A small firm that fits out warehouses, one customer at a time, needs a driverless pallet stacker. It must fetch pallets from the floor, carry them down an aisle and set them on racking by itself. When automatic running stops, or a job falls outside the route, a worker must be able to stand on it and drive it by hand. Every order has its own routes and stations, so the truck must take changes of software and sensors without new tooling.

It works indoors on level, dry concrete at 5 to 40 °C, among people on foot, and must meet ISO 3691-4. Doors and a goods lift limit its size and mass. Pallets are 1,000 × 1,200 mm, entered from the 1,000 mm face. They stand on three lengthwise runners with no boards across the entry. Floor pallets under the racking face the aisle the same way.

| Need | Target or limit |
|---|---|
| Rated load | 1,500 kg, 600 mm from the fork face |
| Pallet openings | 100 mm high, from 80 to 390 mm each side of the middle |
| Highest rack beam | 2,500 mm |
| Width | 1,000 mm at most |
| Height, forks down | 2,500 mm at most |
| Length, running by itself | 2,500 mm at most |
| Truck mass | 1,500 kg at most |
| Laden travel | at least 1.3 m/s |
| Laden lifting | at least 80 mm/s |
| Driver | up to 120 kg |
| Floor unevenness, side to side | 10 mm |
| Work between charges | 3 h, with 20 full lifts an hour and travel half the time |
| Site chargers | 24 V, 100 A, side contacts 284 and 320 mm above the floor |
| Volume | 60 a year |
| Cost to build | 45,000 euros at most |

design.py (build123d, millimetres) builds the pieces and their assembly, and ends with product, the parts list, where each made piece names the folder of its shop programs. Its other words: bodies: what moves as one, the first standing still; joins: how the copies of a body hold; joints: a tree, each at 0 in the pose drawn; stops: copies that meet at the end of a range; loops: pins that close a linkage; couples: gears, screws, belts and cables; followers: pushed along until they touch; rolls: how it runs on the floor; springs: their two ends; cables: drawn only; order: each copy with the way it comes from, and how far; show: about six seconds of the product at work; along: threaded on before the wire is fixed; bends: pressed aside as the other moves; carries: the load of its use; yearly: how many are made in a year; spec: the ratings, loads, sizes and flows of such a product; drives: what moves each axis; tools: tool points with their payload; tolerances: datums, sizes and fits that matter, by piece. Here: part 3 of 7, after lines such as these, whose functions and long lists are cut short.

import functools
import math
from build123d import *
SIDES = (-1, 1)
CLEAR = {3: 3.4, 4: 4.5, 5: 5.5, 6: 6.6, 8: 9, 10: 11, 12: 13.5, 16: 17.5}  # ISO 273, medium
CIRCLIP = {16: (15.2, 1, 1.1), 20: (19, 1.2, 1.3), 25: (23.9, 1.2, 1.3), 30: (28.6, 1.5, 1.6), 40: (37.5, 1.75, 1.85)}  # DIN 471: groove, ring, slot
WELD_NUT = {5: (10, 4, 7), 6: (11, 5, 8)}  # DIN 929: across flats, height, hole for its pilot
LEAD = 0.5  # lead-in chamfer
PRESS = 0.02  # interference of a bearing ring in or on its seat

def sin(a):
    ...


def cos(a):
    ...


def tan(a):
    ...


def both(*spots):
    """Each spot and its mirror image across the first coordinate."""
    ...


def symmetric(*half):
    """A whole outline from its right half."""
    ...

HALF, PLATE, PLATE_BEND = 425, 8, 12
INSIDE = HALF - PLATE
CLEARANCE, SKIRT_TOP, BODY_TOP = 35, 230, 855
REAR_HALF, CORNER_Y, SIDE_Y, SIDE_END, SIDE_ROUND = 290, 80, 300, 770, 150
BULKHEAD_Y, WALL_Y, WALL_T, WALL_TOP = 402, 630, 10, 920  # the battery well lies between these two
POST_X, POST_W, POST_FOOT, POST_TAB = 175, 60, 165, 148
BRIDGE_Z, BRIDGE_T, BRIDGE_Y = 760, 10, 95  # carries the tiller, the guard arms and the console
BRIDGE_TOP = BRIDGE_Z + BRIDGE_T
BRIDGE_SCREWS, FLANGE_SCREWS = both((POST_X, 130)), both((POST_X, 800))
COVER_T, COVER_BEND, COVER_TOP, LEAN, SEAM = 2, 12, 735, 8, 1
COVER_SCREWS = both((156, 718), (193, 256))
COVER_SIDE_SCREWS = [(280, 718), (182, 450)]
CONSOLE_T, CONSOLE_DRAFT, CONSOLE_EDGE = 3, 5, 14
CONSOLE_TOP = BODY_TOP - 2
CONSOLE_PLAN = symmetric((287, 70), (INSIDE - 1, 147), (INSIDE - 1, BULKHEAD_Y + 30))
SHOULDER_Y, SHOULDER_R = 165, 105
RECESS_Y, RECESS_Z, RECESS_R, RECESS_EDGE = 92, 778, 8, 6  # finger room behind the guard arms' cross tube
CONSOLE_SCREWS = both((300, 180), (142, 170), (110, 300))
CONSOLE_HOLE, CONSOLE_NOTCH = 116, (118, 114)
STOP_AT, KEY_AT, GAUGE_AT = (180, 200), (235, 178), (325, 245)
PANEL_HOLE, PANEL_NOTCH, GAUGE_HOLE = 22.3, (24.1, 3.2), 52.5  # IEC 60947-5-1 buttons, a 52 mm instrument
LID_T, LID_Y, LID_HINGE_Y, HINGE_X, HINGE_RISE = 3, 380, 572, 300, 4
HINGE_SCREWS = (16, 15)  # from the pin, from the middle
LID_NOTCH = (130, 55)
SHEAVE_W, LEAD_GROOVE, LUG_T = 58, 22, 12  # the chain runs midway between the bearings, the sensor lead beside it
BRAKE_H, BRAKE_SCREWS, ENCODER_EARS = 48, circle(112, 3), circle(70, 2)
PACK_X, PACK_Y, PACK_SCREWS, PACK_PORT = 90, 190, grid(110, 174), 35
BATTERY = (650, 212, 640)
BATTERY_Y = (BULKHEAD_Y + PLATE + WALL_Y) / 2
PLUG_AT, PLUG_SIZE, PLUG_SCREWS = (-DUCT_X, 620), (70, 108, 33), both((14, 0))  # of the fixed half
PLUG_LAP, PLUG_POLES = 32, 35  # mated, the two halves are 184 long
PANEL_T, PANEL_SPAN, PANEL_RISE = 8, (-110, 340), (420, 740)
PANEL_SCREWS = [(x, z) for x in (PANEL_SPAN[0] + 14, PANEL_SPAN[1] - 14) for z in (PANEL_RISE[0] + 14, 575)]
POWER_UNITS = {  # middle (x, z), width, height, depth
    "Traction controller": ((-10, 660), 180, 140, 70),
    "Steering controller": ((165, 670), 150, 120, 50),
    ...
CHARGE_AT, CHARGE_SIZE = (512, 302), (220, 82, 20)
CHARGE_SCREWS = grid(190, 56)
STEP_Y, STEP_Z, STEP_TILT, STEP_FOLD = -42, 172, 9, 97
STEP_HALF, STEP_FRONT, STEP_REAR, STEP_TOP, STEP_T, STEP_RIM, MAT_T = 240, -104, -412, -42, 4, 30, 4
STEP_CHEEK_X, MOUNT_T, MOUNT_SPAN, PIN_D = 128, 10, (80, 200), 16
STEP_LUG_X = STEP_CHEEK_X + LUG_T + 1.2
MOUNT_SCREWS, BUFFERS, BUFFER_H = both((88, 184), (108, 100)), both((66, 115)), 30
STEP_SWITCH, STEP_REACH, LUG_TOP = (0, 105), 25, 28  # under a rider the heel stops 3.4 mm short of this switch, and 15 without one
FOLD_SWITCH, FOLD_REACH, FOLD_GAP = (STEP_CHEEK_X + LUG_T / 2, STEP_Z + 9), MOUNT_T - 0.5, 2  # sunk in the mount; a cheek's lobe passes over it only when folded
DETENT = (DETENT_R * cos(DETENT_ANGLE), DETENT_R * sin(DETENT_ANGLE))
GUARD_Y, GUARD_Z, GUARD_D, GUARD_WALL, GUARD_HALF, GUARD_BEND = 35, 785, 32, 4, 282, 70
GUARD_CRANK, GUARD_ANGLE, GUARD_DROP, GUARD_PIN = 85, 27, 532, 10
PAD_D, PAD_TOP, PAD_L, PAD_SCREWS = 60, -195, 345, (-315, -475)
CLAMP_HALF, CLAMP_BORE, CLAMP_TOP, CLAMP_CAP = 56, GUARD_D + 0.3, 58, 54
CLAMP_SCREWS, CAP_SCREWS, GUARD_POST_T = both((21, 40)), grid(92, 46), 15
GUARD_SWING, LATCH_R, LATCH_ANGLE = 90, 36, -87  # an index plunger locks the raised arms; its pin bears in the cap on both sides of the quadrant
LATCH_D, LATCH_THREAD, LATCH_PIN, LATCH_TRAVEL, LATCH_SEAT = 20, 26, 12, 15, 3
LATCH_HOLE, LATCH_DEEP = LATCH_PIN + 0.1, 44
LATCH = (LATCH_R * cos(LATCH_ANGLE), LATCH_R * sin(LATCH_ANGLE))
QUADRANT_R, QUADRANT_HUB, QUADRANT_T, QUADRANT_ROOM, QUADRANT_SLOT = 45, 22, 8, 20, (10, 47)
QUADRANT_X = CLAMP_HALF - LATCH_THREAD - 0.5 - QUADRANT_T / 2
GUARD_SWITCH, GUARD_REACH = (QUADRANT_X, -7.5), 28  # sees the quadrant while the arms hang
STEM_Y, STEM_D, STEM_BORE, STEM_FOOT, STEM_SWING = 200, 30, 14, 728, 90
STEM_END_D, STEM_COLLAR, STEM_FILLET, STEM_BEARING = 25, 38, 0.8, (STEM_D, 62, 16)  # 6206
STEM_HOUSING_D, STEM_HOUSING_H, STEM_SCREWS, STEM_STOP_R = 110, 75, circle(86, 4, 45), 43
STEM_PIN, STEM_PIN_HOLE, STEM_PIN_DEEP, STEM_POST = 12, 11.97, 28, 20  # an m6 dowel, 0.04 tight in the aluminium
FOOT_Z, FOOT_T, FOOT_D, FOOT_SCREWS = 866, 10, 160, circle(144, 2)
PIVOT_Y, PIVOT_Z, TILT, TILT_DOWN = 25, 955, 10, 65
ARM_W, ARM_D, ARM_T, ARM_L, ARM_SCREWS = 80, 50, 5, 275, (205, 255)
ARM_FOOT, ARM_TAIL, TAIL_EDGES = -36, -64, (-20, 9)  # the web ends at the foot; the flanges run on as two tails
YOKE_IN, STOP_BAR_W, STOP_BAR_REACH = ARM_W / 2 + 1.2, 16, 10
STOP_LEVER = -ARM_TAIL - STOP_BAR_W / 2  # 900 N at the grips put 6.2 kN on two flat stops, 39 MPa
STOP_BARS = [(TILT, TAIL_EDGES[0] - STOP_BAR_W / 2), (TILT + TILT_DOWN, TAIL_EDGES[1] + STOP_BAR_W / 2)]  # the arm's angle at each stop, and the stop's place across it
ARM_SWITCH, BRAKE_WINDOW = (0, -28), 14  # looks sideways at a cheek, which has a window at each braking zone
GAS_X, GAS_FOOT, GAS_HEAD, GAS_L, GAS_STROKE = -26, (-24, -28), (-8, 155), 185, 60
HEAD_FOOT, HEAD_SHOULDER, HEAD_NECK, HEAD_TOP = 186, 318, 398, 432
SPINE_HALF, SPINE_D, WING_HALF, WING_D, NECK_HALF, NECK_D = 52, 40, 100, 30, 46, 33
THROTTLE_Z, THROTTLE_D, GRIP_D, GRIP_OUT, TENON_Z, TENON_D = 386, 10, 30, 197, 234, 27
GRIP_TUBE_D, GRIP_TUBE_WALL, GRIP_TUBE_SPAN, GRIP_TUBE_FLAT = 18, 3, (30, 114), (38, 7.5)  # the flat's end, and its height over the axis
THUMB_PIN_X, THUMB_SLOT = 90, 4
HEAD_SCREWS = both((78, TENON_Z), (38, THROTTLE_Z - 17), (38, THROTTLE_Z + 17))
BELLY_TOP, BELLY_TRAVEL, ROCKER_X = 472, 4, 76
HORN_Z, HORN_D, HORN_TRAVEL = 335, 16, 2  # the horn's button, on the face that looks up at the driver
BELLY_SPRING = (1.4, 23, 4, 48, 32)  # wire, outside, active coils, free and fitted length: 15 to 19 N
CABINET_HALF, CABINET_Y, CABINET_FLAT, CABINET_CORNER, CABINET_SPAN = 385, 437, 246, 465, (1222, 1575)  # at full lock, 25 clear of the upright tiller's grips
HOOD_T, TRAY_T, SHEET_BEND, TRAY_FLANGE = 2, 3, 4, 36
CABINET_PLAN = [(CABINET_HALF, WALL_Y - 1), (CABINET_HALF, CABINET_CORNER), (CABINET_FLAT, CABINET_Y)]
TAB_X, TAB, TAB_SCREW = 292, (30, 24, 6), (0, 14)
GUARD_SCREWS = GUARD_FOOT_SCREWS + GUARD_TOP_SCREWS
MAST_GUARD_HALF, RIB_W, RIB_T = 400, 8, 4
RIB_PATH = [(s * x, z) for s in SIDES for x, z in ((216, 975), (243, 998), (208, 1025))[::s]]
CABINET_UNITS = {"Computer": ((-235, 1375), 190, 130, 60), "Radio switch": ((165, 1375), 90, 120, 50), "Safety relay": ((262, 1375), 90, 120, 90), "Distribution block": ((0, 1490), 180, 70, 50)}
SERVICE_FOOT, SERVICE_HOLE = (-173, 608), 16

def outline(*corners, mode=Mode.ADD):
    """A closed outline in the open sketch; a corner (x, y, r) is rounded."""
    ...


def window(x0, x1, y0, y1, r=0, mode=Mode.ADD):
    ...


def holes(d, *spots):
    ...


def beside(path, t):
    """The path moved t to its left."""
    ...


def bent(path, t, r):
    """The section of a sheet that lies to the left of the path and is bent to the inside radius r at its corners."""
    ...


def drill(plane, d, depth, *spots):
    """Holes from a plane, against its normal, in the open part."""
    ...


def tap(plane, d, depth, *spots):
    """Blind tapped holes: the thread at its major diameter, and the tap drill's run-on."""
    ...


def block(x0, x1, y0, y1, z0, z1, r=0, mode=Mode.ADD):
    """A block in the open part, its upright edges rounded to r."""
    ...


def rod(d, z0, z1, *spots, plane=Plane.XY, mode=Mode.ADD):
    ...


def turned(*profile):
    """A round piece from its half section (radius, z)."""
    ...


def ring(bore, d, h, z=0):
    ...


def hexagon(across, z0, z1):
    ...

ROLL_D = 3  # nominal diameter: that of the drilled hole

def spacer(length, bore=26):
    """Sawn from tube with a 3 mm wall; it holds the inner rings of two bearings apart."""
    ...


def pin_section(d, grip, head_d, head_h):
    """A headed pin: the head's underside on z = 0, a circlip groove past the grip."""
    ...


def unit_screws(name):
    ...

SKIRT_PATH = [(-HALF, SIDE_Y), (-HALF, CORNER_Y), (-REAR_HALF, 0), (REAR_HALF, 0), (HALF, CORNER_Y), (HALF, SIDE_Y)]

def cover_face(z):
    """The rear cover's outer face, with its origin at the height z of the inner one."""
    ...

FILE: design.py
def make_power_pack():
    """The manifold's underside is z = 0: tank below, pump motor with its start contactor above, lowering valve behind."""
    with BuildPart() as pack:
        block(-72, 72, -72, 72, -280, 0, 20)
        block(-75, 75, -100, 100, 0, 12, 8)
        block(-75, 75, -70, 70, 12, 55, 4)
        add(turned((0, 55), (57, 55), (57, 265, 10), (0, 265)))
        rod(46, 50, 105, (0, 210), plane=Plane.YZ)
        rod(36, 70, 115, (0, 34), plane=Plane.XZ)
        rod(18, 75, 100, (0, PACK_PORT), plane=Plane.YZ)
        rod(26, 55, 77, (-58, -53))  # filler and breather
        drill(Plane.XY.offset(12), CLEAR[8], 12, *PACK_SCREWS)
    return pack.part


# ================================================================ Battery and electrics

BATTERY_POSTS = [(-270, -50), (-270, 50)]


def make_battery():
    """Twelve cells in a steel tray, with their links and filler caps, and a pull handle at the door's end."""
    w, d, h = BATTERY
    with BuildPart() as battery:
        block(-w / 2, w / 2, -d / 2, d / 2, 0, h, 8)
        with BuildSketch(Plane.XY.offset(h)):
            RectangleRounded(w - 10, d - 10, 4)
        extrude(amount=-30, mode=Mode.SUBTRACT)
        with BuildSketch(Plane.XY.offset(h - 30)):
            with GridLocations(105, 100, 6, 2):
                RectangleRounded(101, 96, 6)
        extrude(amount=12)
        with BuildSketch(Plane.XY.offset(h - 18)):
            with GridLocations(105, 100, 5, 2):
                SlotOverall(64, 22)
            with GridLocations(105, 150, 6, 2):
                Circle(14)
        extrude(amount=14)
        rod(24, h - 18, h + 4, *BATTERY_POSTS)
        rod(16, h - 18, h, (SERVICE_FOOT[0], SERVICE_FOOT[1] - BATTERY_Y))  # the monitor's M12 socket, from which the pale lead is pulled
        with BuildSketch(Plane.XY.offset(h - 200)):
            bent([(w / 2, -70), (w / 2 + 60, -70), (w / 2 + 60, 70), (w / 2, 70)], 12, 12)
        extrude(amount=20)
    return battery.part


def make_battery_socket():
    """The connector's fixed half; its mouth looks along +y. The contacts are not drawn"""
    w, h, t = PLUG_SIZE
    with BuildPart() as half:
        block(-w / 2, w / 2, -h / 2, h / 2, 0, t, 3)
        block(4 - w / 2, w / 2 - 4, h / 2 - PLUG_LAP, h / 2, 4, t - 4, mode=Mode.SUBTRACT)
        drill(Plane.XY.offset(t), CLEAR[6], t, *PLUG_SCREWS)
    return half.part


def make_battery_plug():
    """The half on the battery's leads, from the socket's mouth on; it is pulled out by its ribs."""
    w, h, t = PLUG_SIZE
    with BuildPart() as half:
        block(-w / 2, w / 2, 0, h - PLUG_LAP, 0.5, t, 3)
        block(4.2 - w / 2, w / 2 - 4.2, 0.2 - PLUG_LAP, 0, 4.2, t - 4.2)
        for y in (46, 56, 66):
            block(-w / 2, w / 2, y, y + 4, t - 2, t, mode=Mode.SUBTRACT)
    return half.part


def make_controller_plate():  # the controllers' heat sink
    with BuildPart() as plate:
        with BuildSketch():
            window(*PANEL_SPAN, *PANEL_RISE, 8)
            holes(CLEAR[8], *PANEL_SCREWS)
            holes(5, *[p for name in POWER_UNITS for p in unit_screws(name)])
        extrude(amount=PANEL_T)
    return plate.part


UNIT_FOOT = 6


def unit_terminals(name):
    """Rows of terminals on the unit's face, about its middle. Studs and many-pole plugs are drawn alike"""
    w = {**POWER_UNITS, **CABINET_UNITS}[name][1]
    count = {"Traction controller": 6, "Steering controller": 5, "Fuse block": 6, "Computer": 5, "Safety relay": 5, "Distribution block": 6, "Converter": 2, "Horn": 1}.get(name, 3)
    rows = {"Safety relay": (-36, -12, 12, 36), "Distribution block": (-16, 16), "Radio switch": (-20, 20), "Converter": (20, -20)}.get(name, (0,))
    free = [(-8.6, 0), (8.6, 0)] if name == "Safety relay" else []  # two inputs kept for scanners at the rear corners
    return [((k - (count - 1) / 2) * min(24, (w - 24) / count + 4), z) for z in rows for k in range(count)] + free


def make_unit(name):
    """A bought electrical unit on its foot, z = 0, with its terminals on the face."""
    (x, z), w, h, depth = {**POWER_UNITS, **CABINET_UNITS}[name]
    screws = [(a - x, b - z) for a, b in unit_screws(name)]
    dx, dy = (0, 14) if screws[0][0] == 0 else (14, 0)
    with BuildPart() as unit:
        block(-w / 2, w / 2, -h / 2, h / 2, 0, UNIT_FOOT, 4)
        block(dx - w / 2, w / 2 - dx, dy - h / 2, h / 2 - dy, UNIT_FOOT, depth - 10, 5)
        if name == "Horn":
            rod(48, depth - 10, depth - 4)
        rod(12, depth - 10, depth, *unit_terminals(name))
        drill(Plane.XY.offset(UNIT_FOOT), CLEAR[5], UNIT_FOOT, *screws)
    return unit.part


CHARGE_BARS = (-18, 18)


def make_charging_plate():
    w, h, t = CHARGE_SIZE
    with BuildPart() as plate:
        block(-w / 2, w / 2, -h / 2, h / 2, 0, t, 6)
        chamfer(plate.edges().group_by(Axis.Z)[-1], 4)
        drill(Plane.XY.offset(t), CLEAR[6], t, *CHARGE_SCREWS)
        drill(Plane.XY.offset(t), 11, 7, *CHARGE_SCREWS)
        for y in CHARGE_BARS:
            block(-70, 70, y - 8, y + 8, t - 4, t, 3, mode=Mode.SUBTRACT)
            drill(Plane.XY.offset(t), 8, t, (0, y))
    return plate.part


def make_charging_bar():
    with BuildPart() as bar:
        block(-70, 70, -8, 8, CHARGE_SIZE[2] - 4, CHARGE_SIZE[2] + 0.5, 3)
        rod(8, -20, CHARGE_SIZE[2] - 4)
    return bar.part


# ================================================================ Covers

def make_rear_cover():
    """One sheet with four bends that lean forward with it."""
    across = Plane((0, PLATE, SKIRT_TOP), (1, 0, 0), (0, sin(LEAN), cos(LEAN)))
    inner = [(x, (y - PLATE) * cos(LEAN)) for x, y in beside(SKIRT_PATH, PLATE)]
    with BuildPart() as cover:
        with BuildSketch(across):
            bent([(INSIDE, 2 * SIDE_Y), *inner[-2:0:-1], (-INSIDE, 2 * SIDE_Y)], COVER_T, COVER_BEND)
        extrude(amount=COVER_TOP, both=True)
        block(-HALF, HALF, 0, SIDE_Y - SEAM, SKIRT_TOP + SEAM, COVER_TOP, mode=Mode.INTERSECT)
        for x, z in COVER_SCREWS:
            drill(cover_face(z), 7.5, COVER_T, (x, 0))
        drill(Plane.YZ.offset(HALF), 7.5, 2 * HALF, *COVER_SIDE_SCREWS)
    return cover.part


@functools.cache
def console_body(inset, below=0):
    """The console's skin, or the room that lies inset inside it, carried on below its rim."""
    rim = COVER_TOP + SEAM - below
    r, top = SHOULDER_R - inset, CONSOLE_TOP - inset
    with BuildPart() as body:
        with BuildSketch(Plane.XY.offset(rim)):
            outline(*CONSOLE_PLAN)
            if inset:
                offset(amount=below * tan(CONSOLE_DRAFT) - inset / cos(CONSOLE_DRAFT), kind=Kind.INTERSECTION)
        extrude(amount=CONSOLE_TOP - rim + 10, taper=CONSOLE_DRAFT)
        with BuildSketch(Plane.YZ):
            outline((SHOULDER_Y - r, rim - 10), (WALL_Y, rim - 10), (WALL_Y, top), (SHOULDER_Y - r, top, r))
        extrude(amount=HALF, both=True, mode=Mode.INTERSECT)
        sharp = [e for e in body.edges() if e.center().Z > rim + 1 and abs(e.center().Y - SHOULDER_Y) > 0.01]
        fillet(sharp, CONSOLE_EDGE - inset)
        y, z, lean = RECESS_Y + inset, RECESS_Z - inset, tan(CONSOLE_DRAFT)
        with BuildSketch(Plane.YZ):
            outline((0, z - y * lean), (y, z, RECESS_R + inset), (y + r * lean, z + r), (0, z + r))
        extrude(amount=HALF, both=True, mode=Mode.SUBTRACT)
        fillet(body.edges(Select.NEW), RECESS_EDGE - inset)
    return body.part


def make_console():
    """Vacuum formed, then trimmed."""
    top = Plane.XY.offset(CONSOLE_TOP)
    with BuildPart() as console:
        add(console_body(0))
        add(console_body(CONSOLE_T), mode=Mode.SUBTRACT)
        block(-HALF, HALF, 0, BULKHEAD_Y - SEAM, COVER_TOP, CONSOLE_TOP, mode=Mode.INTERSECT)  # open under the battery lid
        drill(top, CONSOLE_HOLE, 10, (0, STEM_Y))
        drill(top, PANEL_HOLE, 10, STOP_AT, KEY_AT)
        drill(top, GAUGE_HOLE, 10, GAUGE_AT)
        drill(top, 8, 10, *CONSOLE_SCREWS)
        block(-CONSOLE_NOTCH[0] / 2, CONSOLE_NOTCH[0] / 2, 0, CONSOLE_NOTCH[1], COVER_TOP, CONSOLE_TOP, 10, mode=Mode.SUBTRACT)  # round the guard arms' bracket
    return console.part


def make_bridge():  # lifts off with console and tiller, after four screws
    with BuildPart() as bridge:
        with BuildSketch():
            outline(*symmetric((POST_X + 40, BRIDGE_Y, 10), (330, 160, 10), (330, 200, 10), (POST_X + 40, 260, 10), (POST_X + 40, BULKHEAD_Y - 2, 8)))
            holes(8, *BRIDGE_SCREWS)
            holes(CLEAR[8], *[(x, STEM_Y + y) for x, y in STEM_SCREWS])
            holes(CLEAR[6], *CONSOLE_SCREWS)
            holes(46, (0, STEM_Y))
            holes(4, *[(x, STEM_Y + y) for x, y in ENCODER_EARS])
            window(155, 200, 182, 268, 15, mode=Mode.SUBTRACT)  # for the console's leads
        extrude(amount=BRIDGE_T)
    return bridge.part


def make_bridge_flange():  # its screws go in from the battery well
    with BuildPart() as flange:
        with BuildSketch(Plane.XZ):
            outline(*symmetric((POST_X + 25, BRIDGE_TOP), (POST_X + 25, FLANGE_SCREWS[0][1] + 20, 10)))
            holes(8, *FLANGE_SCREWS)
        extrude(amount=PLATE)
    return flange.part


def hinge_spots(side):
    return [(x + dx, LID_HINGE_Y + side * HINGE_SCREWS[0]) for x in (-HINGE_X, HINGE_X) for dx in (-HINGE_SCREWS[1], HINGE_SCREWS[1])]


def make_battery_lid():
    with BuildPart() as lid:
        with BuildSketch():
            window(1 - HALF, HALF - 1, LID_Y, LID_HINGE_Y - 1.5, 6)
            holes(WELD_NUT[5][2], *hinge_spots(-1))
            window(-LID_NOTCH[0], LID_NOTCH[0], 0, LID_Y + LID_NOTCH[1], 15, mode=Mode.SUBTRACT)  # a finger hold and vent, which clears the pale lead when open
        extrude(amount=LID_T)
    return lid.part


def make_hinge_leaf(side):
    """Half of a butt hinge, open flat on z = 0, its pin along x; side 1 is the fixed leaf."""
    with BuildPart() as leaf:
        block(-25, 25, *sorted((side * 4.5, side * 25)), 0, 2)
        for a, b in ((-25, -8.2), (8.2, 25)) if side > 0 else ((-8, 8),):
            rod(2 * HINGE_RISE, a, b, (0, HINGE_RISE), plane=Plane.YZ)
            block(a, b, *sorted((0, side * 5)), 0, 2)
        rod(4 if side > 0 else 4.1, -25, 25, (0, HINGE_RISE), plane=Plane.YZ, mode=Mode.ADD if side > 0 else Mode.SUBTRACT)
        drill(Plane.XY.offset(2), CLEAR[5], 2, *both((HINGE_SCREWS[1], side * HINGE_SCREWS[0])))
    return leaf.part


def make_mast_guard():
    """Keeps hands out of the mast; its foot carries the battery lid's hinges."""
    with BuildPart() as guard:
        with BuildSketch(Plane.YZ):
            bent([(LID_HINGE_Y + 1.5, BODY_TOP), (WALL_Y, BODY_TOP), (WALL_Y, CABINET_SPAN[0] - 3)], LID_T, SHEET_BEND)
        extrude(amount=MAST_GUARD_HALF, both=True)
        drill(Plane.XZ.offset(LID_T - WALL_Y), 7.5, LID_T, *GUARD_SCREWS)
        drill(Plane.XY.offset(BODY_TOP + LID_T), WELD_NUT[5][2], LID_T, *hinge_spots(1))
        drill(Plane.XY.offset(BODY_TOP + LID_T), SERVICE_HOLE, LID_T, SERVICE_FOOT)
    return guard.part


def make_guard_rib():
    """Stiffens the mast guard."""
    with BuildPart() as rib:
        with BuildSketch(Plane.XZ):
            bent(RIB_PATH, RIB_W, RIB_W)
        extrude(amount=RIB_T)
    return rib.part


def make_button_body(d, collar, rise, deep):
    """The part of a panel device that goes through the console; it seats on z = 0."""
    return turned((0, -deep), (d / 2, -deep), (d / 2, 0), (collar / 2, 0), (collar / 2, rise, 1.2), (9.1, rise), (9.1, 0.5), (0, 0.5))


def make_panel_nut(d):
    with BuildPart() as nut:
        add(ring(d, d + 7, 6, -CONSOLE_T - 6))
    return nut.part


RESET_BEZEL = 29.5  # bezel diameter
RESET_BEZEL_H = 11  # bezel height
RESET_THREAD = 22  # barrel thread, major diameter
RESET_BUTTON = 22.5  # button diameter
RESET_RAISE = 0  # button's top above the bezel
RESET_TRAVEL = 4  # button travel
RESET_PANEL = 2  # panel thickness for which the nut is drawn
RESET_BLOCKS = [-10]  # x of each contact block's middle
RESET_BLOCK_L = 40  # contact block length, along y
RESET_DEPTH = 52  # depth behind the panel's front

def make_reset_barrel():
    with BuildPart() as barrel:
        with Locations((0, 0, RESET_BEZEL_H / 2)):
            Cylinder(RESET_BEZEL / 2, RESET_BEZEL_H)
        chamfer(barrel.edges().sort_by(Axis.Z)[-1], 2.2)
        with Locations((0, 0, -9)):
            Cylinder(RESET_THREAD / 2, 18)
        with Locations((0, 0, 1)):
            Cylinder(RESET_BUTTON / 2 + 0.15, 20, align=(Align.CENTER, Align.CENTER, Align.MIN), mode=Mode.SUBTRACT)
        with Locations((0, RESET_THREAD / 2, -0.8)):
            Box(3, 2.4, 1.6)  # key for the notch in the panel
    return barrel.part


def make_reset_button():
    with BuildPart() as button:
        with Locations((0, 0, 1.2 + RESET_TRAVEL)):
            Cylinder(RESET_BUTTON / 2, RESET_BEZEL_H + RESET_RAISE - 1.2 - RESET_TRAVEL, align=(Align.CENTER, Align.CENTER, Align.MIN))
        fillet(button.edges().sort_by(Axis.Z)[-1], 0.8)
    return button.part


def make_reset_nut():
    with BuildPart() as nut:
        with BuildSketch(Plane.XY.offset(-RESET_PANEL)):
            Circle(14)
            with PolarLocations(14, 12):
                Circle(1, mode=Mode.SUBTRACT)  # grips for the ring spanner
            Circle(RESET_THREAD / 2 + 0.05, mode=Mode.SUBTRACT)
        extrude(amount=-5)
    return nut.part


def make_reset_blocks():
    with BuildPart() as blocks:
        with BuildSketch(Plane.XY.offset(-14)):
            RectangleRounded(30, RESET_BLOCK_L, 2)  # collar that clips on the barrel
        extrude(amount=-10)
        with Locations((0, 0, -14)):
            Cylinder(RESET_THREAD / 2 + 0.05, 8, mode=Mode.SUBTRACT)
        with Locations(*[(x, 0, -12 - RESET_DEPTH / 2) for x in RESET_BLOCKS]):
            Box(9.6, RESET_BLOCK_L - 2, RESET_DEPTH - 24)
        with Locations(*[(x, s * (RESET_BLOCK_L / 2 - 6), -RESET_DEPTH) for x in RESET_BLOCKS for s in (-1, 1)]):
            Cylinder(3.3, 8, mode=Mode.SUBTRACT)  # terminal screws
        with Locations(*[(x, s * (RESET_BLOCK_L / 2 - 6), -RESET_DEPTH + 3) for x in RESET_BLOCKS for s in (-1, 1)]):
            Cylinder(2.8, 2.4)
            Box(6, 0.8, 1.2, align=(Align.CENTER, Align.CENTER, Align.MAX), mode=Mode.SUBTRACT)
    return blocks.part


def make_stop_head():
    return turned((0, 5.5), (9, 5.5), (9, 16.5), (30, 16.5, 1.5), (30, 29, 10), (0, 29))


def make_key_barrel():
    with BuildPart() as barrel:
        rod(18, 0.6, 7)
        block(-10, 10, -1.2, 1.2, 7, 22)
    return barrel.part


def make_gauge():
    return turned((0, -45), (26, -45), (26, 0), (30, 0), (30, 5, 2), (25, 5), (25, 3.5), (0, 3.5))


# ================================================================ Platform

def untilted(y, z, angle=STEP_TILT):
    """A place about the hinge, in the frame of the platform when that is raised by the angle."""
    return (y * cos(angle) - z * sin(angle), y * sin(angle) + z * cos(angle))


def make_platform_mount():
    half = STEP_LUG_X + LUG_T + 6
    with BuildPart() as mount:
        with BuildSketch(Plane.XZ):
            window(-half, half, *MOUNT_SPAN, 6)
            holes(CLEAR[8], *MOUNT_SCREWS)
            holes(8, *BUFFERS)
            holes(12, STEP_SWITCH, FOLD_SWITCH)
        extrude(amount=MOUNT_T)
    return mount.part


def make_platform_lug():
    back = -MOUNT_T - STEP_Y
    with BuildPart() as lug:
        with BuildSketch(Plane.YZ):
            outline((back, LUG_TOP), (-54, LUG_TOP, 15), (-54, 0, 15), (back, -70))
            holes(PIN_D, (0, 0))
            holes(16, DETENT)
        extrude(amount=LUG_T / 2, both=True)
        rod(6, 0, LUG_TOP, mode=Mode.SUBTRACT)  # a set screw keeps the pin from turning
    return lug.part


HEEL_Y = -MOUNT_T - BUFFER_H - STEP_Y  # the heel's face, from the hinge, as it lies on the buffers
HEEL_SPAN = (-92, -36)


def make_platform_cheek():
    """Its nose meets the mount when the platform is folded past upright; the lobe under the nose then covers the fold switch."""
    under, back, folded = STEP_TOP - STEP_T, -MOUNT_T - STEP_Y, STEP_TILT + STEP_FOLD
    lobe, nose = [untilted(back - FOLD_GAP, z, folded) for z in (1, 16)], untilted(back, 22, folded)
    with BuildPart() as cheek:
        with BuildSketch(Plane.YZ):
            outline((STEP_REAR + 20, under), (STEP_REAR + 20, under - 14), (-150, under - 34), untilted(HEEL_Y, HEEL_SPAN[0] - 4), untilted(HEEL_Y, HEEL_SPAN[1]), (23, -16, 16), (16, 20, 14), *lobe, nose, (STEP_FRONT + 22, under + 10), (STEP_FRONT + 14, under))
            holes(18, (0, 0))
            holes(8, untilted(*DETENT, STEP_TILT + STEP_FOLD))
        extrude(amount=LUG_T / 2, both=True)
    return cheek.part


def make_platform_stop():  # a cheek lands here when a rider has pressed the platform level
    back, (low, high) = -MOUNT_T - STEP_Y, (untilted(HEEL_Y, z) for z in (HEEL_SPAN[0] + 4, HEEL_SPAN[1] - 8))
    with BuildPart() as stop:
        with BuildSketch(Plane.YZ):
            outline(low, (back, low[1]), (back, high[1]), high)
        extrude(amount=LUG_T / 2, both=True)
    return stop.part


def make_platform_heel():  # lies on the rubber buffers; a rider presses it in, up to the platform's switch
    with BuildPart() as heel:
        with BuildSketch(Plane.XZ):
            window(-STEP_CHEEK_X, STEP_CHEEK_X, *HEEL_SPAN)
        extrude(amount=LUG_T)
    return heel.part


def platform_plan(inset):
    outline(*symmetric((STEP_HALF - inset, STEP_REAR + inset, 50 - inset), (STEP_HALF - inset, STEP_FRONT - inset, 14 - inset)))


def make_platform():
    """The tread, with its neck bent up towards the hinge."""
    under, knee = STEP_TOP - STEP_T, STEP_FRONT + 12
    with BuildPart() as tread:
        with BuildSketch(Plane.XY.offset(under)):
            platform_plan(0)
        extrude(amount=STEP_T)
        with BuildSketch(Plane.YZ):
            bent([(STEP_FRONT, under), (knee, under), (knee + 96 * cos(30), under + 96 * sin(30))], STEP_T, 5)
        extrude(amount=STEP_CHEEK_X - 8, both=True)
    return tread.part


def make_platform_rim():
    """A strip round three sides, under the tread."""
    with BuildPart() as rim:
        with BuildSketch():
            bent([(-STEP_HALF, STEP_FRONT - 14), (-STEP_HALF, STEP_REAR), (STEP_HALF, STEP_REAR), (STEP_HALF, STEP_FRONT - 14)], STEP_T, 50 - STEP_T)
        extrude(amount=-STEP_RIM)
    return rim.part


def make_mat():
    with BuildPart() as mat:
        with BuildSketch():
            platform_plan(4)
        extrude(amount=MAT_T)
    return mat.part


STEP_GRIP = 2 * LUG_T + 1.4


def make_platform_pin():
    return turned(*pin_section(PIN_D, STEP_GRIP, 24, 4))


def make_buffer():
    return turned((0, -10), (4, -10), (4, 0), (20, 0), (20, BUFFER_H, 3), (0, BUFFER_H))


# ================================================================ Guard arms

GUARD_PATH = symmetric((GUARD_HALF, -GUARD_CRANK, -GUARD_DROP), (GUARD_HALF, -GUARD_CRANK, -GUARD_CRANK / tan(GUARD_ANGLE)), (GUARD_HALF, 0, 0))


def make_guard_tube():
    """Both arms and their cross piece are one tube, which turns in the bracket; its journal is left bare and greased."""
    with BuildPart() as tube:
        with BuildLine() as path:
            FilletPolyline(*GUARD_PATH, radius=GUARD_BEND)
        with BuildSketch(Plane.XY.offset(-GUARD_DROP)):
            with Locations((GUARD_HALF, -GUARD_CRANK)):
                Circle(GUARD_D / 2)
                Circle(GUARD_D / 2 - GUARD_WALL, mode=Mode.SUBTRACT)
        sweep(path=path.wire())
        drill(Plane.XZ.offset(GUARD_D / 2), GUARD_PIN, GUARD_D, (0, 0))
        for s in SIDES:
            drill(Plane.YZ.offset(s * GUARD_HALF), 4, GUARD_D / 2, *[(-GUARD_CRANK, z) for z in PAD_SCREWS])
    return tube.part


PAD_SEAT, PAD_BORE, PAD_END = PAD_D / 2 - 4, GUARD_D + 0.3, 6


def make_guard_pad():
    r, bore, foot = PAD_D / 2, PAD_BORE / 2, PAD_TOP - PAD_L
    with BuildPart() as pad:
        with BuildSketch(Plane.XZ):
            outline((0, foot), (r, foot, 10), (r, PAD_TOP, 11), (bore, PAD_TOP), (bore, foot + PAD_END), (0, foot + PAD_END))
        revolve(axis=Axis.Z)
        drill(Plane.YZ, 6, r, *[(0, z) for z in PAD_SCREWS])
        drill(Plane.YZ.offset(-PAD_SEAT), 11, r, *[(0, z) for z in PAD_SCREWS])
    return pad.part


CLAMP_BACK, CLAMP_SEAT, PIN_REACH = BRIDGE_Y - GUARD_Y, 22, 25
CLAMP_PROFILE = [(-31, 0), (CLAMP_BACK, 0), (CLAMP_BACK, CLAMP_TOP), (6, CLAMP_TOP, 12), (-31, 16, 12)]
CAP_PROFILE = [(-31, 0), (-31, -CLAMP_CAP, 4), (31, -CLAMP_CAP, 4), (31, 0)]
PIN_POCKET = (-GUARD_PIN / 2 - 0.5, GUARD_PIN / 2 + 0.5, -GUARD_PIN / 2, PIN_REACH + 3)
HUB_POCKET, HUB_DEEP = (QUADRANT_X - QUADRANT_ROOM / 2, QUADRANT_X + QUADRANT_ROOM / 2, -QUADRANT_HUB - 2, QUADRANT_HUB + 2), 17
SLOT_X, WELD_ROOM = (QUADRANT_X - QUADRANT_SLOT[0] / 2, QUADRANT_X + QUADRANT_SLOT[0] / 2), QUADRANT_HUB + 1


def make_guard_bracket():
    with BuildPart() as bracket:
        with BuildSketch(Plane.YZ):
            outline(*CLAMP_PROFILE)
            holes(CLAMP_BORE, (0, 0))
        extrude(amount=CLAMP_HALF, both=True)
        block(*PIN_POCKET, 0, GUARD_PIN / 2, 4, mode=Mode.SUBTRACT)  # the stop pin lies here when the arms hang
        block(*HUB_POCKET, 0, HUB_DEEP, 9, mode=Mode.SUBTRACT)  # room for the quadrant's hub and its welds
        drill(Plane.XZ.offset(40), CLEAR[8], 40 + CLAMP_BACK, *CLAMP_SCREWS)
        drill(Plane.XZ.offset(40), 15, 40 + CLAMP_SEAT, *CLAMP_SCREWS)
        tap(Plane.XY.rotated((180, 0, 0)), 6, 16, *CAP_SCREWS)
    return bracket.part


def make_guard_cap():
    """Screwed tight to the bracket, it leaves the tube free to turn: 30 N at the pads raise the arms."""
    with BuildPart() as cap:
        with BuildSketch(Plane.YZ):
            outline(*CAP_PROFILE)
            holes(CLAMP_BORE, (0, 0))
        extrude(amount=CLAMP_HALF, both=True)
        block(*PIN_POCKET, -PIN_REACH - 2, 0, 4, mode=Mode.SUBTRACT)  # the stop pin swings here
        block(*HUB_POCKET[:2], -QUADRANT_R, QUADRANT_R, -WELD_ROOM, 0, mode=Mode.SUBTRACT)  # room for the quadrant's welds
        block(*SLOT_X, -QUADRANT_R, QUADRANT_R, -QUADRANT_SLOT[1], 0, mode=Mode.SUBTRACT)  # the quadrant swings here
        drill(Plane.YZ.offset(CLAMP_HALF), LATCH_D, CLAMP_HALF - SLOT_X[1], LATCH)  # M20 x 1.5
        drill(Plane.YZ.offset(CLAMP_HALF), LATCH_HOLE, LATCH_DEEP, LATCH)  # takes the pin's tip: 900 N on a pad's end put 6.8 kN on each wall
        drill(Plane.XY, CLEAR[6], CLAMP_CAP, *CAP_SCREWS)
        drill(Plane.XY.offset(7 - CLAMP_CAP), 11, 7, *CAP_SCREWS)
    return cap.part


def make_guard_quadrant():
    """Welded half round the tube. The latch's pin rides on its face, and drops into the round seat in its end when the arms are level"""
    end, middle = LATCH_ANGLE + GUARD_SWING, LATCH_ANGLE + GUARD_SWING / 2 - 5
    at = lambda r, a: (r * cos(a), r * sin(a))
    with BuildPart() as quadrant:
        with BuildSketch(Plane.YZ):
            outline((0, 0), *[at(2 * QUADRANT_R, a) for a in (LATCH_ANGLE - 2, middle, end)])
            Circle(QUADRANT_R, mode=Mode.INTERSECT)
            with Locations(Rot(0, 0, end)):
                Rectangle(2 * QUADRANT_R, 2 * LATCH_SEAT, align=(Align.MIN, Align.CENTER), mode=Mode.SUBTRACT)
            holes(LATCH_PIN + 0.4, at(LATCH_R, end))
            Circle(QUADRANT_HUB)
            with Locations(Rot(0, 0, middle)):
                Rectangle(QUADRANT_R, 2 * QUADRANT_R, align=(Align.MAX, Align.CENTER), mode=Mode.SUBTRACT)
            holes(GUARD_D, (0, 0))
        extrude(amount=QUADRANT_T / 2, both=True)
    return quadrant.part


def make_guard_latch():
    """Index plunger: the body with its hexagon on z = 0, and the pin with its knob, drawn back."""
    r, knob = LATCH_PIN / 2, 8 + LATCH_TRAVEL
    with BuildPart() as body:
        rod(LATCH_D, -LATCH_THREAD, 0)
        hexagon(22, 0, 8)
        rod(LATCH_PIN + 0.06, -LATCH_THREAD, 8, mode=Mode.SUBTRACT)
    tip = -LATCH_THREAD - 0.5
    return body.part, turned((0, tip), (r - 0.8, tip), (r, tip + 0.8), (r, knob), (8, knob), (8, knob + 10, 3), (14, knob + 15), (14, knob + 24, 5), (0, knob + 24))


def make_guard_post():
    with BuildPart() as post:
        with BuildSketch(Plane.XZ):
            outline(*symmetric((50, BRIDGE_TOP - GUARD_Z), (50, CLAMP_TOP - 2, 6)))
            holes(8, *CLAMP_SCREWS, GUARD_SWITCH)
        extrude(amount=-GUARD_POST_T)
    return post.part


# ================================================================ Tiller

STEM_TOP = BRIDGE_TOP + STEM_HOUSING_H
STEM_STOP = STEM_SWING + 2 * math.degrees(math.asin((STEM_POST + STEM_PIN) / 4 / STEM_STOP_R))  # a post meets a dowel
STEM_DOWELS = both((STEM_STOP_R * sin(STEM_STOP), -STEM_STOP_R * cos(STEM_STOP)))


def make_stem_housing():  # two 6206 bearings
    r, h, seat, w = STEM_HOUSING_D / 2, STEM_HOUSING_H, (STEM_BEARING[1] - PRESS) / 2, STEM_BEARING[2]
    with BuildPart() as housing:
        with BuildSketch(Plane.XZ):
            outline((seat + LEAD, 0), (r, 0), (r, h - 1), (r - 1, h), (seat + LEAD, h), (seat, h - LEAD), (seat, h - w), (28, h - w), (28, w), (seat, w), (seat, LEAD))
        revolve(axis=Axis.Z)
        tap(Plane.XY.rotated((180, 0, 0)), 8, 18, *STEM_SCREWS)
        drill(Plane.XY.offset(h), STEM_PIN_HOLE, STEM_PIN_DEEP + 1, *STEM_DOWELS)
    return housing.part


def make_stem_spacer():
    return spacer(STEM_HOUSING_H - 2 * STEM_BEARING[2], STEM_D + 1)


def make_stem():  # hollow for the tiller's lead; 175 MPa under 900 N at the grips
    r, (groove, _, slot), top = (STEM_D - 0.02) / 2, CIRCLIP[STEM_D], FOOT_Z + FOOT_T - 2
    end, step, collar = (STEM_END_D - 0.02) / 2, BRIDGE_Z + 3, STEM_COLLAR / 2
    with BuildPart() as stem:
        with BuildSketch(Plane.XZ):
            outline((STEM_BORE / 2, STEM_FOOT), (end - 1, STEM_FOOT), (end, STEM_FOOT + 1), (end, step), (r - LEAD, step), (r, step + LEAD), (r, STEM_TOP, STEM_FILLET),
                    (collar, STEM_TOP), (collar, FOOT_Z), (13.9, FOOT_Z), (13.9, top), (STEM_BORE / 2, top))
            window(groove / 2, r, BRIDGE_TOP - slot, BRIDGE_TOP, mode=Mode.SUBTRACT)
        revolve(axis=Axis.Z)
    return stem.part


def make_tiller_foot():
    with BuildPart() as foot:
        with BuildSketch():
            Circle(FOOT_D / 2)
            holes(28, (0, 0))
            holes(STEM_POST + 0.2, (0, -STEM_STOP_R))
            holes(5, *FOOT_SCREWS)
        extrude(amount=FOOT_T)
    return foot.part


def make_stop_post():
    with BuildPart() as post:
        rod(STEM_POST, STEM_TOP + 2, FOOT_Z + FOOT_T - 2)
    return post.part


YOKE_FOOT = FOOT_Z + FOOT_T - PIVOT_Z
YOKE = [(-70, YOKE_FOOT), (30, YOKE_FOOT), (78, -16, 20), (78, 22, 16), (46, 44, 14), (-8, 34, 24), (-42, -22, 20)]


def make_yoke_cheek():
    with BuildPart() as cheek:
        with BuildSketch(Plane.YZ):
            outline(*YOKE)
            holes(18, (0, 0))
            for angle, across in STOP_BARS:
                with Locations(Rot(0, 0, angle) * Pos(across, -STOP_LEVER)):
                    Rectangle(STOP_BAR_W + 0.2, STOP_BAR_W + 0.2, mode=Mode.SUBTRACT)
                holes(BRAKE_WINDOW, untilted(*ARM_SWITCH, angle))
            holes(10.2, GAS_FOOT)
        extrude(amount=LUG_T / 2, both=True)
    return cheek.part


def make_stop_bar():  # stands in from a cheek, whose inner face is z = 0, and is plug-welded from outside
    with BuildPart() as bar:
        block(-STOP_BAR_W / 2, STOP_BAR_W / 2, -STOP_BAR_W / 2, STOP_BAR_W / 2, 3 - LUG_T, STOP_BAR_REACH)
    return bar.part


GAS_EYE = 6


def gas_stud(length):
    """The gas spring's eye lies from z = 0 to 6, behind an E-clip."""
    with BuildPart() as stud:
        with BuildSketch(Plane.XZ):
            outline((0, -length), (5 - LEAD, -length), (5, LEAD - length), (5, -0.2), (2.97, -0.2), (2.97, 8.7), (2.67, 9), (0, 9))
            window(2, 3, GAS_EYE + 0.2, GAS_EYE + 1, mode=Mode.SUBTRACT)
        revolve(axis=Axis.Z)
    return stud.part


def make_foot_stud():
    return gas_stud(YOKE_IN + LUG_T - 3 + GAS_X - GAS_EYE / 2)


def make_arm_stud():
    return gas_stud(ARM_W / 2 - 1 + GAS_X - GAS_EYE / 2)


def make_gas_spring():
    """Tube and rod, each with its eye on the origin and its pin along x; both reach up z."""
    parts = []
    for d, length in ((15, 90), (6, GAS_L - GAS_STROKE - 40)):
        with BuildPart() as part:
            with BuildSketch(Plane.YZ):
                Circle(6)
                window(-4.5, 4.5, 0, 16)
                holes(6.1, (0, 0))
            extrude(amount=GAS_EYE / 2, both=True)
            rod(d, 16, 16 + length)
            if d > 6:
                rod(6.2, 22, 16 + length, mode=Mode.SUBTRACT)
        parts.append(part.part)
    return parts


COWL_R, COWL_TOP, COWL_SEAT, COWL_NOSE, SHELL_T = 92, 902, 886, 104, 3.5
APRON, APRON_RIBS = [(-76, COWL_TOP - 8), (-32, COWL_TOP - 8), (-32, 924, 3), (-48, 924, 10)], (-20, 0, 20)


def make_cowl():
    """The pedestal's cover: a low dome, a hump over each cheek, a ribbed apron between them, and a nose that keeps fingers from the stops."""
    pivot = (PIVOT_Y, PIVOT_Z)
    with BuildPart() as cowl:
        with BuildSketch(Plane.YZ):
            outline((-66, FOOT_Z + 14), (0, FOOT_Z - 6), (COWL_NOSE + 7, FOOT_Z - 6), (COWL_NOSE + 7, 982, 22), (73, 1008, 22), (10, 997, 34), (-24, 940, 40))
        extrude(amount=YOKE_IN + LUG_T + 8, both=True)
        fillet([e for face in cowl.faces().filter_by(Axis.X) for e in face.edges() if e.center().Z > FOOT_Z + 15], 6)
        add(turned((0, FOOT_Z - 6), (COWL_R, FOOT_Z - 6), (COWL_R, COWL_TOP - 8, 16), (40, COWL_TOP + 6), (0, COWL_TOP + 6)))
        add(turned((0, FOOT_Z - 6), (COWL_R - SHELL_T, FOOT_Z - 6), (COWL_R - SHELL_T, COWL_TOP - 11, 12), (0, COWL_TOP - 11)), mode=Mode.SUBTRACT)
        rod(16, FOOT_Z + FOOT_T, COWL_TOP - 10, *FOOT_SCREWS)
        block(-YOKE_IN, YOKE_IN, -50, COWL_NOSE, COWL_TOP - 6, 1020, mode=Mode.SUBTRACT)
        with BuildSketch(Plane.YZ):
            outline((-50, FOOT_Z - 6), (COWL_NOSE, FOOT_Z - 6), (COWL_NOSE, 978, 14), (71, 1001, 12), (14, 991, 24), (-19, 935), (-50, FOOT_Z + 14))
        extrude(amount=YOKE_IN + LUG_T + 1, both=True, mode=Mode.SUBTRACT)
        with BuildSketch(Plane.YZ):
            outline(*APRON)
        extrude(amount=YOKE_IN - 1, both=True)
        for x in APRON_RIBS:
            with BuildSketch(Plane.YZ.offset(x)):
                outline(*[(y - 2, z + 3, *r) for y, z, *r in APRON])
            extrude(amount=3, both=True)
        drill(Plane.YZ.offset(COWL_R), 27, 2 * COWL_R, pivot)
        drill(Plane.XY.offset(COWL_TOP + 6), CLEAR[5], 40, *FOOT_SCREWS)
        drill(Plane.XY.offset(COWL_TOP + 6), 10, COWL_TOP + 6 - COWL_SEAT, *FOOT_SCREWS)
    return cowl.part


def make_tiller_arm():
    """A channel, open to the rear. Its tails meet the stops edge on."""
    w, d, (rear, front) = ARM_W / 2, ARM_D / 2, TAIL_EDGES
    with BuildPart() as arm:
        with BuildSketch(Plane.XY.offset(ARM_TAIL)):
            bent([(w, -d), (w, d), (-w, d), (-w, -d)], ARM_T, 1.5 * ARM_T)
        extrude(amount=ARM_L - ARM_TAIL)
        with BuildSketch(Plane.YZ):
            outline((-d, 0), (rear, -16), (rear, ARM_TAIL), (front, ARM_TAIL), (front, ARM_FOOT, 3), (d, ARM_FOOT), (d, ARM_L), (-d, ARM_L))
            holes(PIN_D, (0, 0))
        extrude(amount=w, both=True, mode=Mode.INTERSECT)
        drill(Plane.YZ, 10.2, w, GAS_HEAD)
        drill(Plane.XZ.offset(ARM_T - d), WELD_NUT[6][2], ARM_T, *[(0, z) for z in ARM_SCREWS])
        drill(Plane.YZ.offset(w), 12, ARM_T, ARM_SWITCH)
    return arm.part


TILLER_GRIP = 2 * (YOKE_IN + LUG_T) + 0.2


def make_tiller_pin():
    return turned(*pin_section(PIN_D, TILLER_GRIP, 24, 6))


THROTTLE_CASE, BELLY_CASE, ROCKER = (26, 18, 18), (12, 408, 428), (16, 12)


def head_room():
    """The hollow inside the head, less its bosses, cradles and ribs."""
    x, y, t = SPINE_HALF - SHELL_T, SPINE_D - SHELL_T, SHELL_T
    with BuildPart() as room:
        block(-x, x, -y, y, ARM_L + 1, HEAD_NECK - t, 7)
        block(t - NECK_HALF, NECK_HALF - t, t - NECK_D, NECK_D - t, HEAD_NECK - t, HEAD_TOP - t, 7)
        for low, high in ((ARM_SCREWS[0] + 9, ARM_SCREWS[1] - 9), (ARM_SCREWS[1] + 9, ARM_L + 1)):
            block(-x, x, -y, y, low, high, 7)
        with BuildSketch(Plane.XZ):
            for s in SIDES:
                outline((s * 44, HEAD_FOOT + 12), (s * (WING_HALF - 6), HEAD_FOOT + 27, 10), (s * (WING_HALF - 6), HEAD_SHOULDER - 5, 8), (s * 44, HEAD_SHOULDER - 5))
        extrude(amount=WING_D - t, both=True)
        rod(13, -SPINE_D, SPINE_D, *HEAD_SCREWS, plane=Plane.XZ, mode=Mode.SUBTRACT)
        w, d, h = (v + t for v in THROTTLE_CASE)
        block(-w, w, -d, d, THROTTLE_Z - h, THROTTLE_Z + h, mode=Mode.SUBTRACT)
        block(-t / 2, t / 2, -SPINE_D, SPINE_D, THROTTLE_Z - h, HEAD_TOP, mode=Mode.SUBTRACT)
        w = BELLY_CASE[0] + t
        block(-w, w, -w, w, THROTTLE_Z, HEAD_TOP, mode=Mode.SUBTRACT)
        for s in SIDES:
            w, d = (v + t for v in ROCKER)
            block(s * ROCKER_X - w, s * ROCKER_X + w, -d, d, HEAD_SHOULDER - 22, HEAD_SHOULDER, mode=Mode.SUBTRACT)
            block(*sorted((s * THROTTLE_CASE[0], s * SPINE_HALF)), -SPINE_D, SPINE_D, THROTTLE_Z - 24, THROTTLE_Z + 24, mode=Mode.SUBTRACT)  # holds a grip tube
            rod(TENON_D + 2 * t, s * 60, s * WING_HALF, (0, TENON_Z), plane=Plane.YZ, mode=Mode.SUBTRACT)
    return room.part


def grip_tube_outside():
    """Along x; a flat at its inner end keeps it from turning."""
    with BuildPart() as outside:
        rod(GRIP_TUBE_D, *GRIP_TUBE_SPAN, plane=Plane.YZ)
        block(0, GRIP_TUBE_FLAT[0], -GRIP_TUBE_D, GRIP_TUBE_D, -GRIP_TUBE_D, -GRIP_TUBE_FLAT[1], mode=Mode.SUBTRACT)
    return outside.part


def make_grip_tube():
    """Clamped between the head's shells, it carries a grip's upper end and a thumb wheel. The throttle's shaft runs free inside; the wheel's pin swings in the slot"""
    with BuildPart() as tube:
        add(grip_tube_outside())
        rod(GRIP_TUBE_D - 2 * GRIP_TUBE_WALL, *GRIP_TUBE_SPAN, plane=Plane.YZ, mode=Mode.SUBTRACT)
        block(THUMB_PIN_X - THUMB_SLOT / 2, THUMB_PIN_X + THUMB_SLOT / 2, -GRIP_TUBE_D, GRIP_TUBE_D, -GRIP_TUBE_D, -THUMB_SLOT, mode=Mode.SUBTRACT)
    return tube.part


@functools.cache
def tiller_head():
    """Both shells as one: a spine with a wing on each side, and a neck for the belly button."""
    with BuildPart() as head:
        with BuildSketch(Plane.YZ):
            outline((-SPINE_D, HEAD_FOOT, 12), (SPINE_D, HEAD_FOOT, 12), (SPINE_D, HEAD_NECK), (-SPINE_D, HEAD_NECK))
        extrude(amount=SPINE_HALF, both=True)
        fillet([e for face in head.faces().filter_by(Axis.X) for e in face.edges() if e.center().Z < HEAD_NECK - 1], 10)
        with BuildSketch(Plane.XZ) as wings:
            outline(*symmetric((40, HEAD_FOOT + 4, 20), (WING_HALF, HEAD_FOOT + 22, 16), (WING_HALF, HEAD_SHOULDER, 12)))
        wing = extrude(wings.sketch, amount=WING_D, both=True, mode=Mode.PRIVATE)
        add(wing.fillet(8, [e for face in wing.faces().filter_by(Axis.Y) for e in face.edges()]))
        block(-NECK_HALF, NECK_HALF, -NECK_D, NECK_D, HEAD_NECK, HEAD_TOP, 10)
        block(-ARM_W / 2, ARM_W / 2, -SPINE_D + 1, -ARM_D / 2 - 0.4, 70, HEAD_FOOT + 12, 5)  # closes the arm's back
        block(-ARM_W / 2 - 0.3, ARM_W / 2 + 0.3, -ARM_D / 2 - 0.4, ARM_D / 2, 0, ARM_L + 1, mode=Mode.SUBTRACT)
        block(-36, 36, -36, 0, 0, ARM_L + 1, mode=Mode.SUBTRACT)
        add(head_room(), mode=Mode.SUBTRACT)
        block(-8, 8, -8, 8, ARM_L, BELLY_CASE[1], mode=Mode.SUBTRACT)
        w, d, h = (v + 0.2 for v in THROTTLE_CASE)
        block(-w, w, -d, d, THROTTLE_Z - h, THROTTLE_Z + h, mode=Mode.SUBTRACT)
        drill(Plane.YZ.offset(WING_HALF), THROTTLE_D + 2, 2 * WING_HALF, (0, THROTTLE_Z))  # clears the throttle's shaft
        for turn in (0, 180):
            add(Pos(0, 0, THROTTLE_Z) * Rot(0, 0, turn) * grip_tube_outside(), mode=Mode.SUBTRACT)
        w = BELLY_CASE[0] + 0.2
        block(-w, w, -w, w, BELLY_CASE[1], BELLY_CASE[2] + 0.2, mode=Mode.SUBTRACT)
        rod(12, BELLY_CASE[2], HEAD_TOP, mode=Mode.SUBTRACT)
        for s in SIDES:
            x, (w, d) = s * ROCKER_X, ROCKER
            block(x - w - 0.2, x + w + 0.2, -d - 0.2, d + 0.2, HEAD_SHOULDER - 18.2, HEAD_SHOULDER - 3.8, mode=Mode.SUBTRACT)
            block(x - w + 2.8, x + w - 2.8, -d + 2.8, d - 2.8, HEAD_SHOULDER - 24, HEAD_SHOULDER, mode=Mode.SUBTRACT)
            rod(TENON_D + 0.3, s * 62, s * WING_HALF, (0, TENON_Z), plane=Plane.YZ, mode=Mode.SUBTRACT)
    return head.part


HEAD_SCREW_SEAT, ARM_SEAT = 21, SPINE_D - 8


def make_head_front():
    with BuildPart() as shell:
        add(tiller_head())
        split(bisect_by=Plane.XZ, keep=Keep.BOTTOM)
        drill(Plane.XZ, CLEAR[4], SPINE_D, *HEAD_SCREWS)
        drill(Plane.XZ.offset(-HEAD_SCREW_SEAT), 8.5, SPINE_D, *HEAD_SCREWS)
        drill(Plane.XZ, 8.3, SPINE_D, *[(0, z) for z in ARM_SCREWS])
        drill(Plane.XZ.offset(-ARM_SEAT), 14.5, SPINE_D, *[(0, z) for z in ARM_SCREWS])
        drill(Plane.XZ.offset(-SPINE_D / 2), HORN_D + 0.3, SPINE_D, (0, HORN_Z))
    return shell.part


def make_head_rear():
    with BuildPart() as shell:
        add(tiller_head())
        split(bisect_by=Plane.XZ, keep=Keep.TOP)
        drill(Plane.XZ.offset(26.5), 3.1, 26.5, *HEAD_SCREWS)
    return shell.part


def make_grip():
    """One loop of the handle: a tenon below, and a socket above for the grip tube."""
    start = WING_HALF + 0.3
    with BuildPart() as grip:
        with BuildLine(Plane.XZ) as path:
            FilletPolyline((start, THROTTLE_Z), (start + 16, THROTTLE_Z), (GRIP_OUT, THROTTLE_Z - 42), (GRIP_OUT - 8, TENON_Z + 18), (start + 26, TENON_Z), (start, TENON_Z), radius=28)
        with BuildSketch(Plane.YZ.offset(start)):
            with Locations((0, THROTTLE_Z)):
                Circle(GRIP_D / 2)
        sweep(path=path.wire())
        rod(TENON_D, 63, start, (0, TENON_Z), plane=Plane.YZ)
        drill(Plane.XZ.offset(TENON_D), CLEAR[4], 2 * TENON_D, HEAD_SCREWS[1])
        rod(GRIP_TUBE_D + 0.2, start, GRIP_TUBE_SPAN[1] + 0.2, (0, THROTTLE_Z), plane=Plane.YZ, mode=Mode.SUBTRACT)
    return grip.part


def make_thumb_wheel():
    """A sleeve with a paddle above and below. It turns on the grip tube, and a spring pin joins it to the throttle's shaft."""
    with BuildPart() as wheel:
        with BuildSketch(Plane.YZ.offset(SPINE_HALF + 3)):
            Circle(19)
            SlotOverall(58, 14, rotation=70)
        extrude(amount=26)
        rod(34, SPINE_HALF + 29, WING_HALF - 0.1, plane=Plane.YZ)
        rod(GRIP_TUBE_D + 0.5, 0, WING_HALF, plane=Plane.YZ, mode=Mode.SUBTRACT)
        drill(Plane.XY, ROLL_D, GRIP_D, (THUMB_PIN_X, 0))
    return wheel.part


def make_left_thumb_wheel():
    with BuildPart() as wheel:
        add(mirror(make_thumb_wheel(), about=Plane.YZ, mode=Mode.PRIVATE))
    return wheel.part


def make_throttle():
    """Case and through shaft of the spring-centred Hall throttle."""
    w, d, h = THROTTLE_CASE
    with BuildPart() as case:
        block(-w, w, -d, d, -h, h, 3)
        drill(Plane.YZ.offset(w), THROTTLE_D + 0.1, 2 * w, (0, 0))
        rod(24.2, -8.1, 8.1, plane=Plane.YZ, mode=Mode.SUBTRACT)
    with BuildPart() as shaft:
        rod(THROTTLE_D, -THUMB_PIN_X - 6, THUMB_PIN_X + 6, plane=Plane.YZ)
        rod(24, -8, 8, plane=Plane.YZ)  # the magnet's carrier
        drill(Plane.XY.offset(THROTTLE_D), ROLL_D, 2 * THROTTLE_D, *both((THUMB_PIN_X, 0)))
    return case.part, shaft.part


BELLY_STEM = HEAD_TOP + 22


def make_belly_switch():
    w, low, high = BELLY_CASE
    with BuildPart() as case:
        block(-w, w, -w, w, low, high, 2)
        rod(10.2, high - 14, high, mode=Mode.SUBTRACT)
        rod(14.2, high - 14, high - 10 + BELLY_TRAVEL, mode=Mode.SUBTRACT)
    with BuildPart() as plunger:
        rod(10, high - 13 + BELLY_TRAVEL, BELLY_STEM)
        rod(14, high - 13 + BELLY_TRAVEL, high - 10 + BELLY_TRAVEL)
    return case.part, plunger.part


def make_belly_button():
    """It lands on the head while the switch has 1 mm of travel left."""
    rim = HEAD_NECK + BELLY_TRAVEL
    with BuildPart() as button:
        with BuildSketch(Plane.YZ):
            outline(*symmetric((SPINE_D + 2, rim), (SPINE_D + 2, BELLY_TOP, 32)))
        extrude(amount=SPINE_HALF + 1, both=True)
        fillet([e for face in button.faces().filter_by(Axis.X) for e in face.edges() if e.center().Z > rim + 1], 10)
        with BuildSketch(Plane.YZ):
            outline(*symmetric((NECK_D + 0.5, rim), (NECK_D + 0.5, BELLY_TOP - 5, 24)))
        extrude(amount=NECK_HALF + 0.5, both=True, mode=Mode.SUBTRACT)
        rod(19, HEAD_TOP + BELLY_TRAVEL, BELLY_TOP - 4)  # guides the spring
        rod(BELLY_SPRING[1] + 2, HEAD_TOP + BELLY_SPRING[4], BELLY_TOP - 4)
        rod(10.3, rim, BELLY_STEM, mode=Mode.SUBTRACT)
    return button.part


def make_belly_spring():
    wire, outside, _, _, fitted = BELLY_SPRING
    return ring(outside - 2 * wire, outside, fitted)


def make_horn_button():
    """Its body, which seats on z = 0, and its cap."""
    r, cap = HORN_D / 2, HORN_D / 2 - 1.5
    body = turned((0, -20), (r, -20), (r, 0), (r + 3, 0), (r + 3, 3, 1), (cap + 0.1, 3), (cap + 0.1, -4), (0, -4))
    return body, turned((0, HORN_TRAVEL - 4), (cap, HORN_TRAVEL - 4), (cap, 6, 2), (0, 6))


def make_rocker():
    w, d = ROCKER
    with BuildPart() as rocker:
        block(-w, w, -d, d, -18, -4, 2)
        block(3 - w, w - 3, 3 - d, d - 3, -4, 8, 4)
        fillet(rocker.edges().group_by(Axis.Z)[-1], 3)
    return rocker.part


# ================================================================ Cabinet and sensor head

HOOD_PATH = symmetric(*CABINET_PLAN)[::-1]
HOOD_SLANT = math.degrees(math.atan2(CABINET_CORNER - CABINET_Y, CABINET_HALF - CABINET_FLAT))
TABS = [Pos(s * TAB_X, CABINET_Y + (TAB_X - CABINET_FLAT) * tan(HOOD_SLANT), CABINET_SPAN[0] + TRAY_T) * Rot(0, 0, s * HOOD_SLANT) for s in SIDES]
TAB_SCREWS = [tuple((tab * Pos(*TAB_SCREW)).position)[:2] for tab in TABS]


def cabinet_plan(inset, back):
    """The cabinet's outline, inset from its skin, as far back as given."""
    path = beside(HOOD_PATH, inset)
    outline((path[0][0], back), *[(*p, SHEET_BEND + 1) for p in path[1:-1]], (path[-1][0], back))
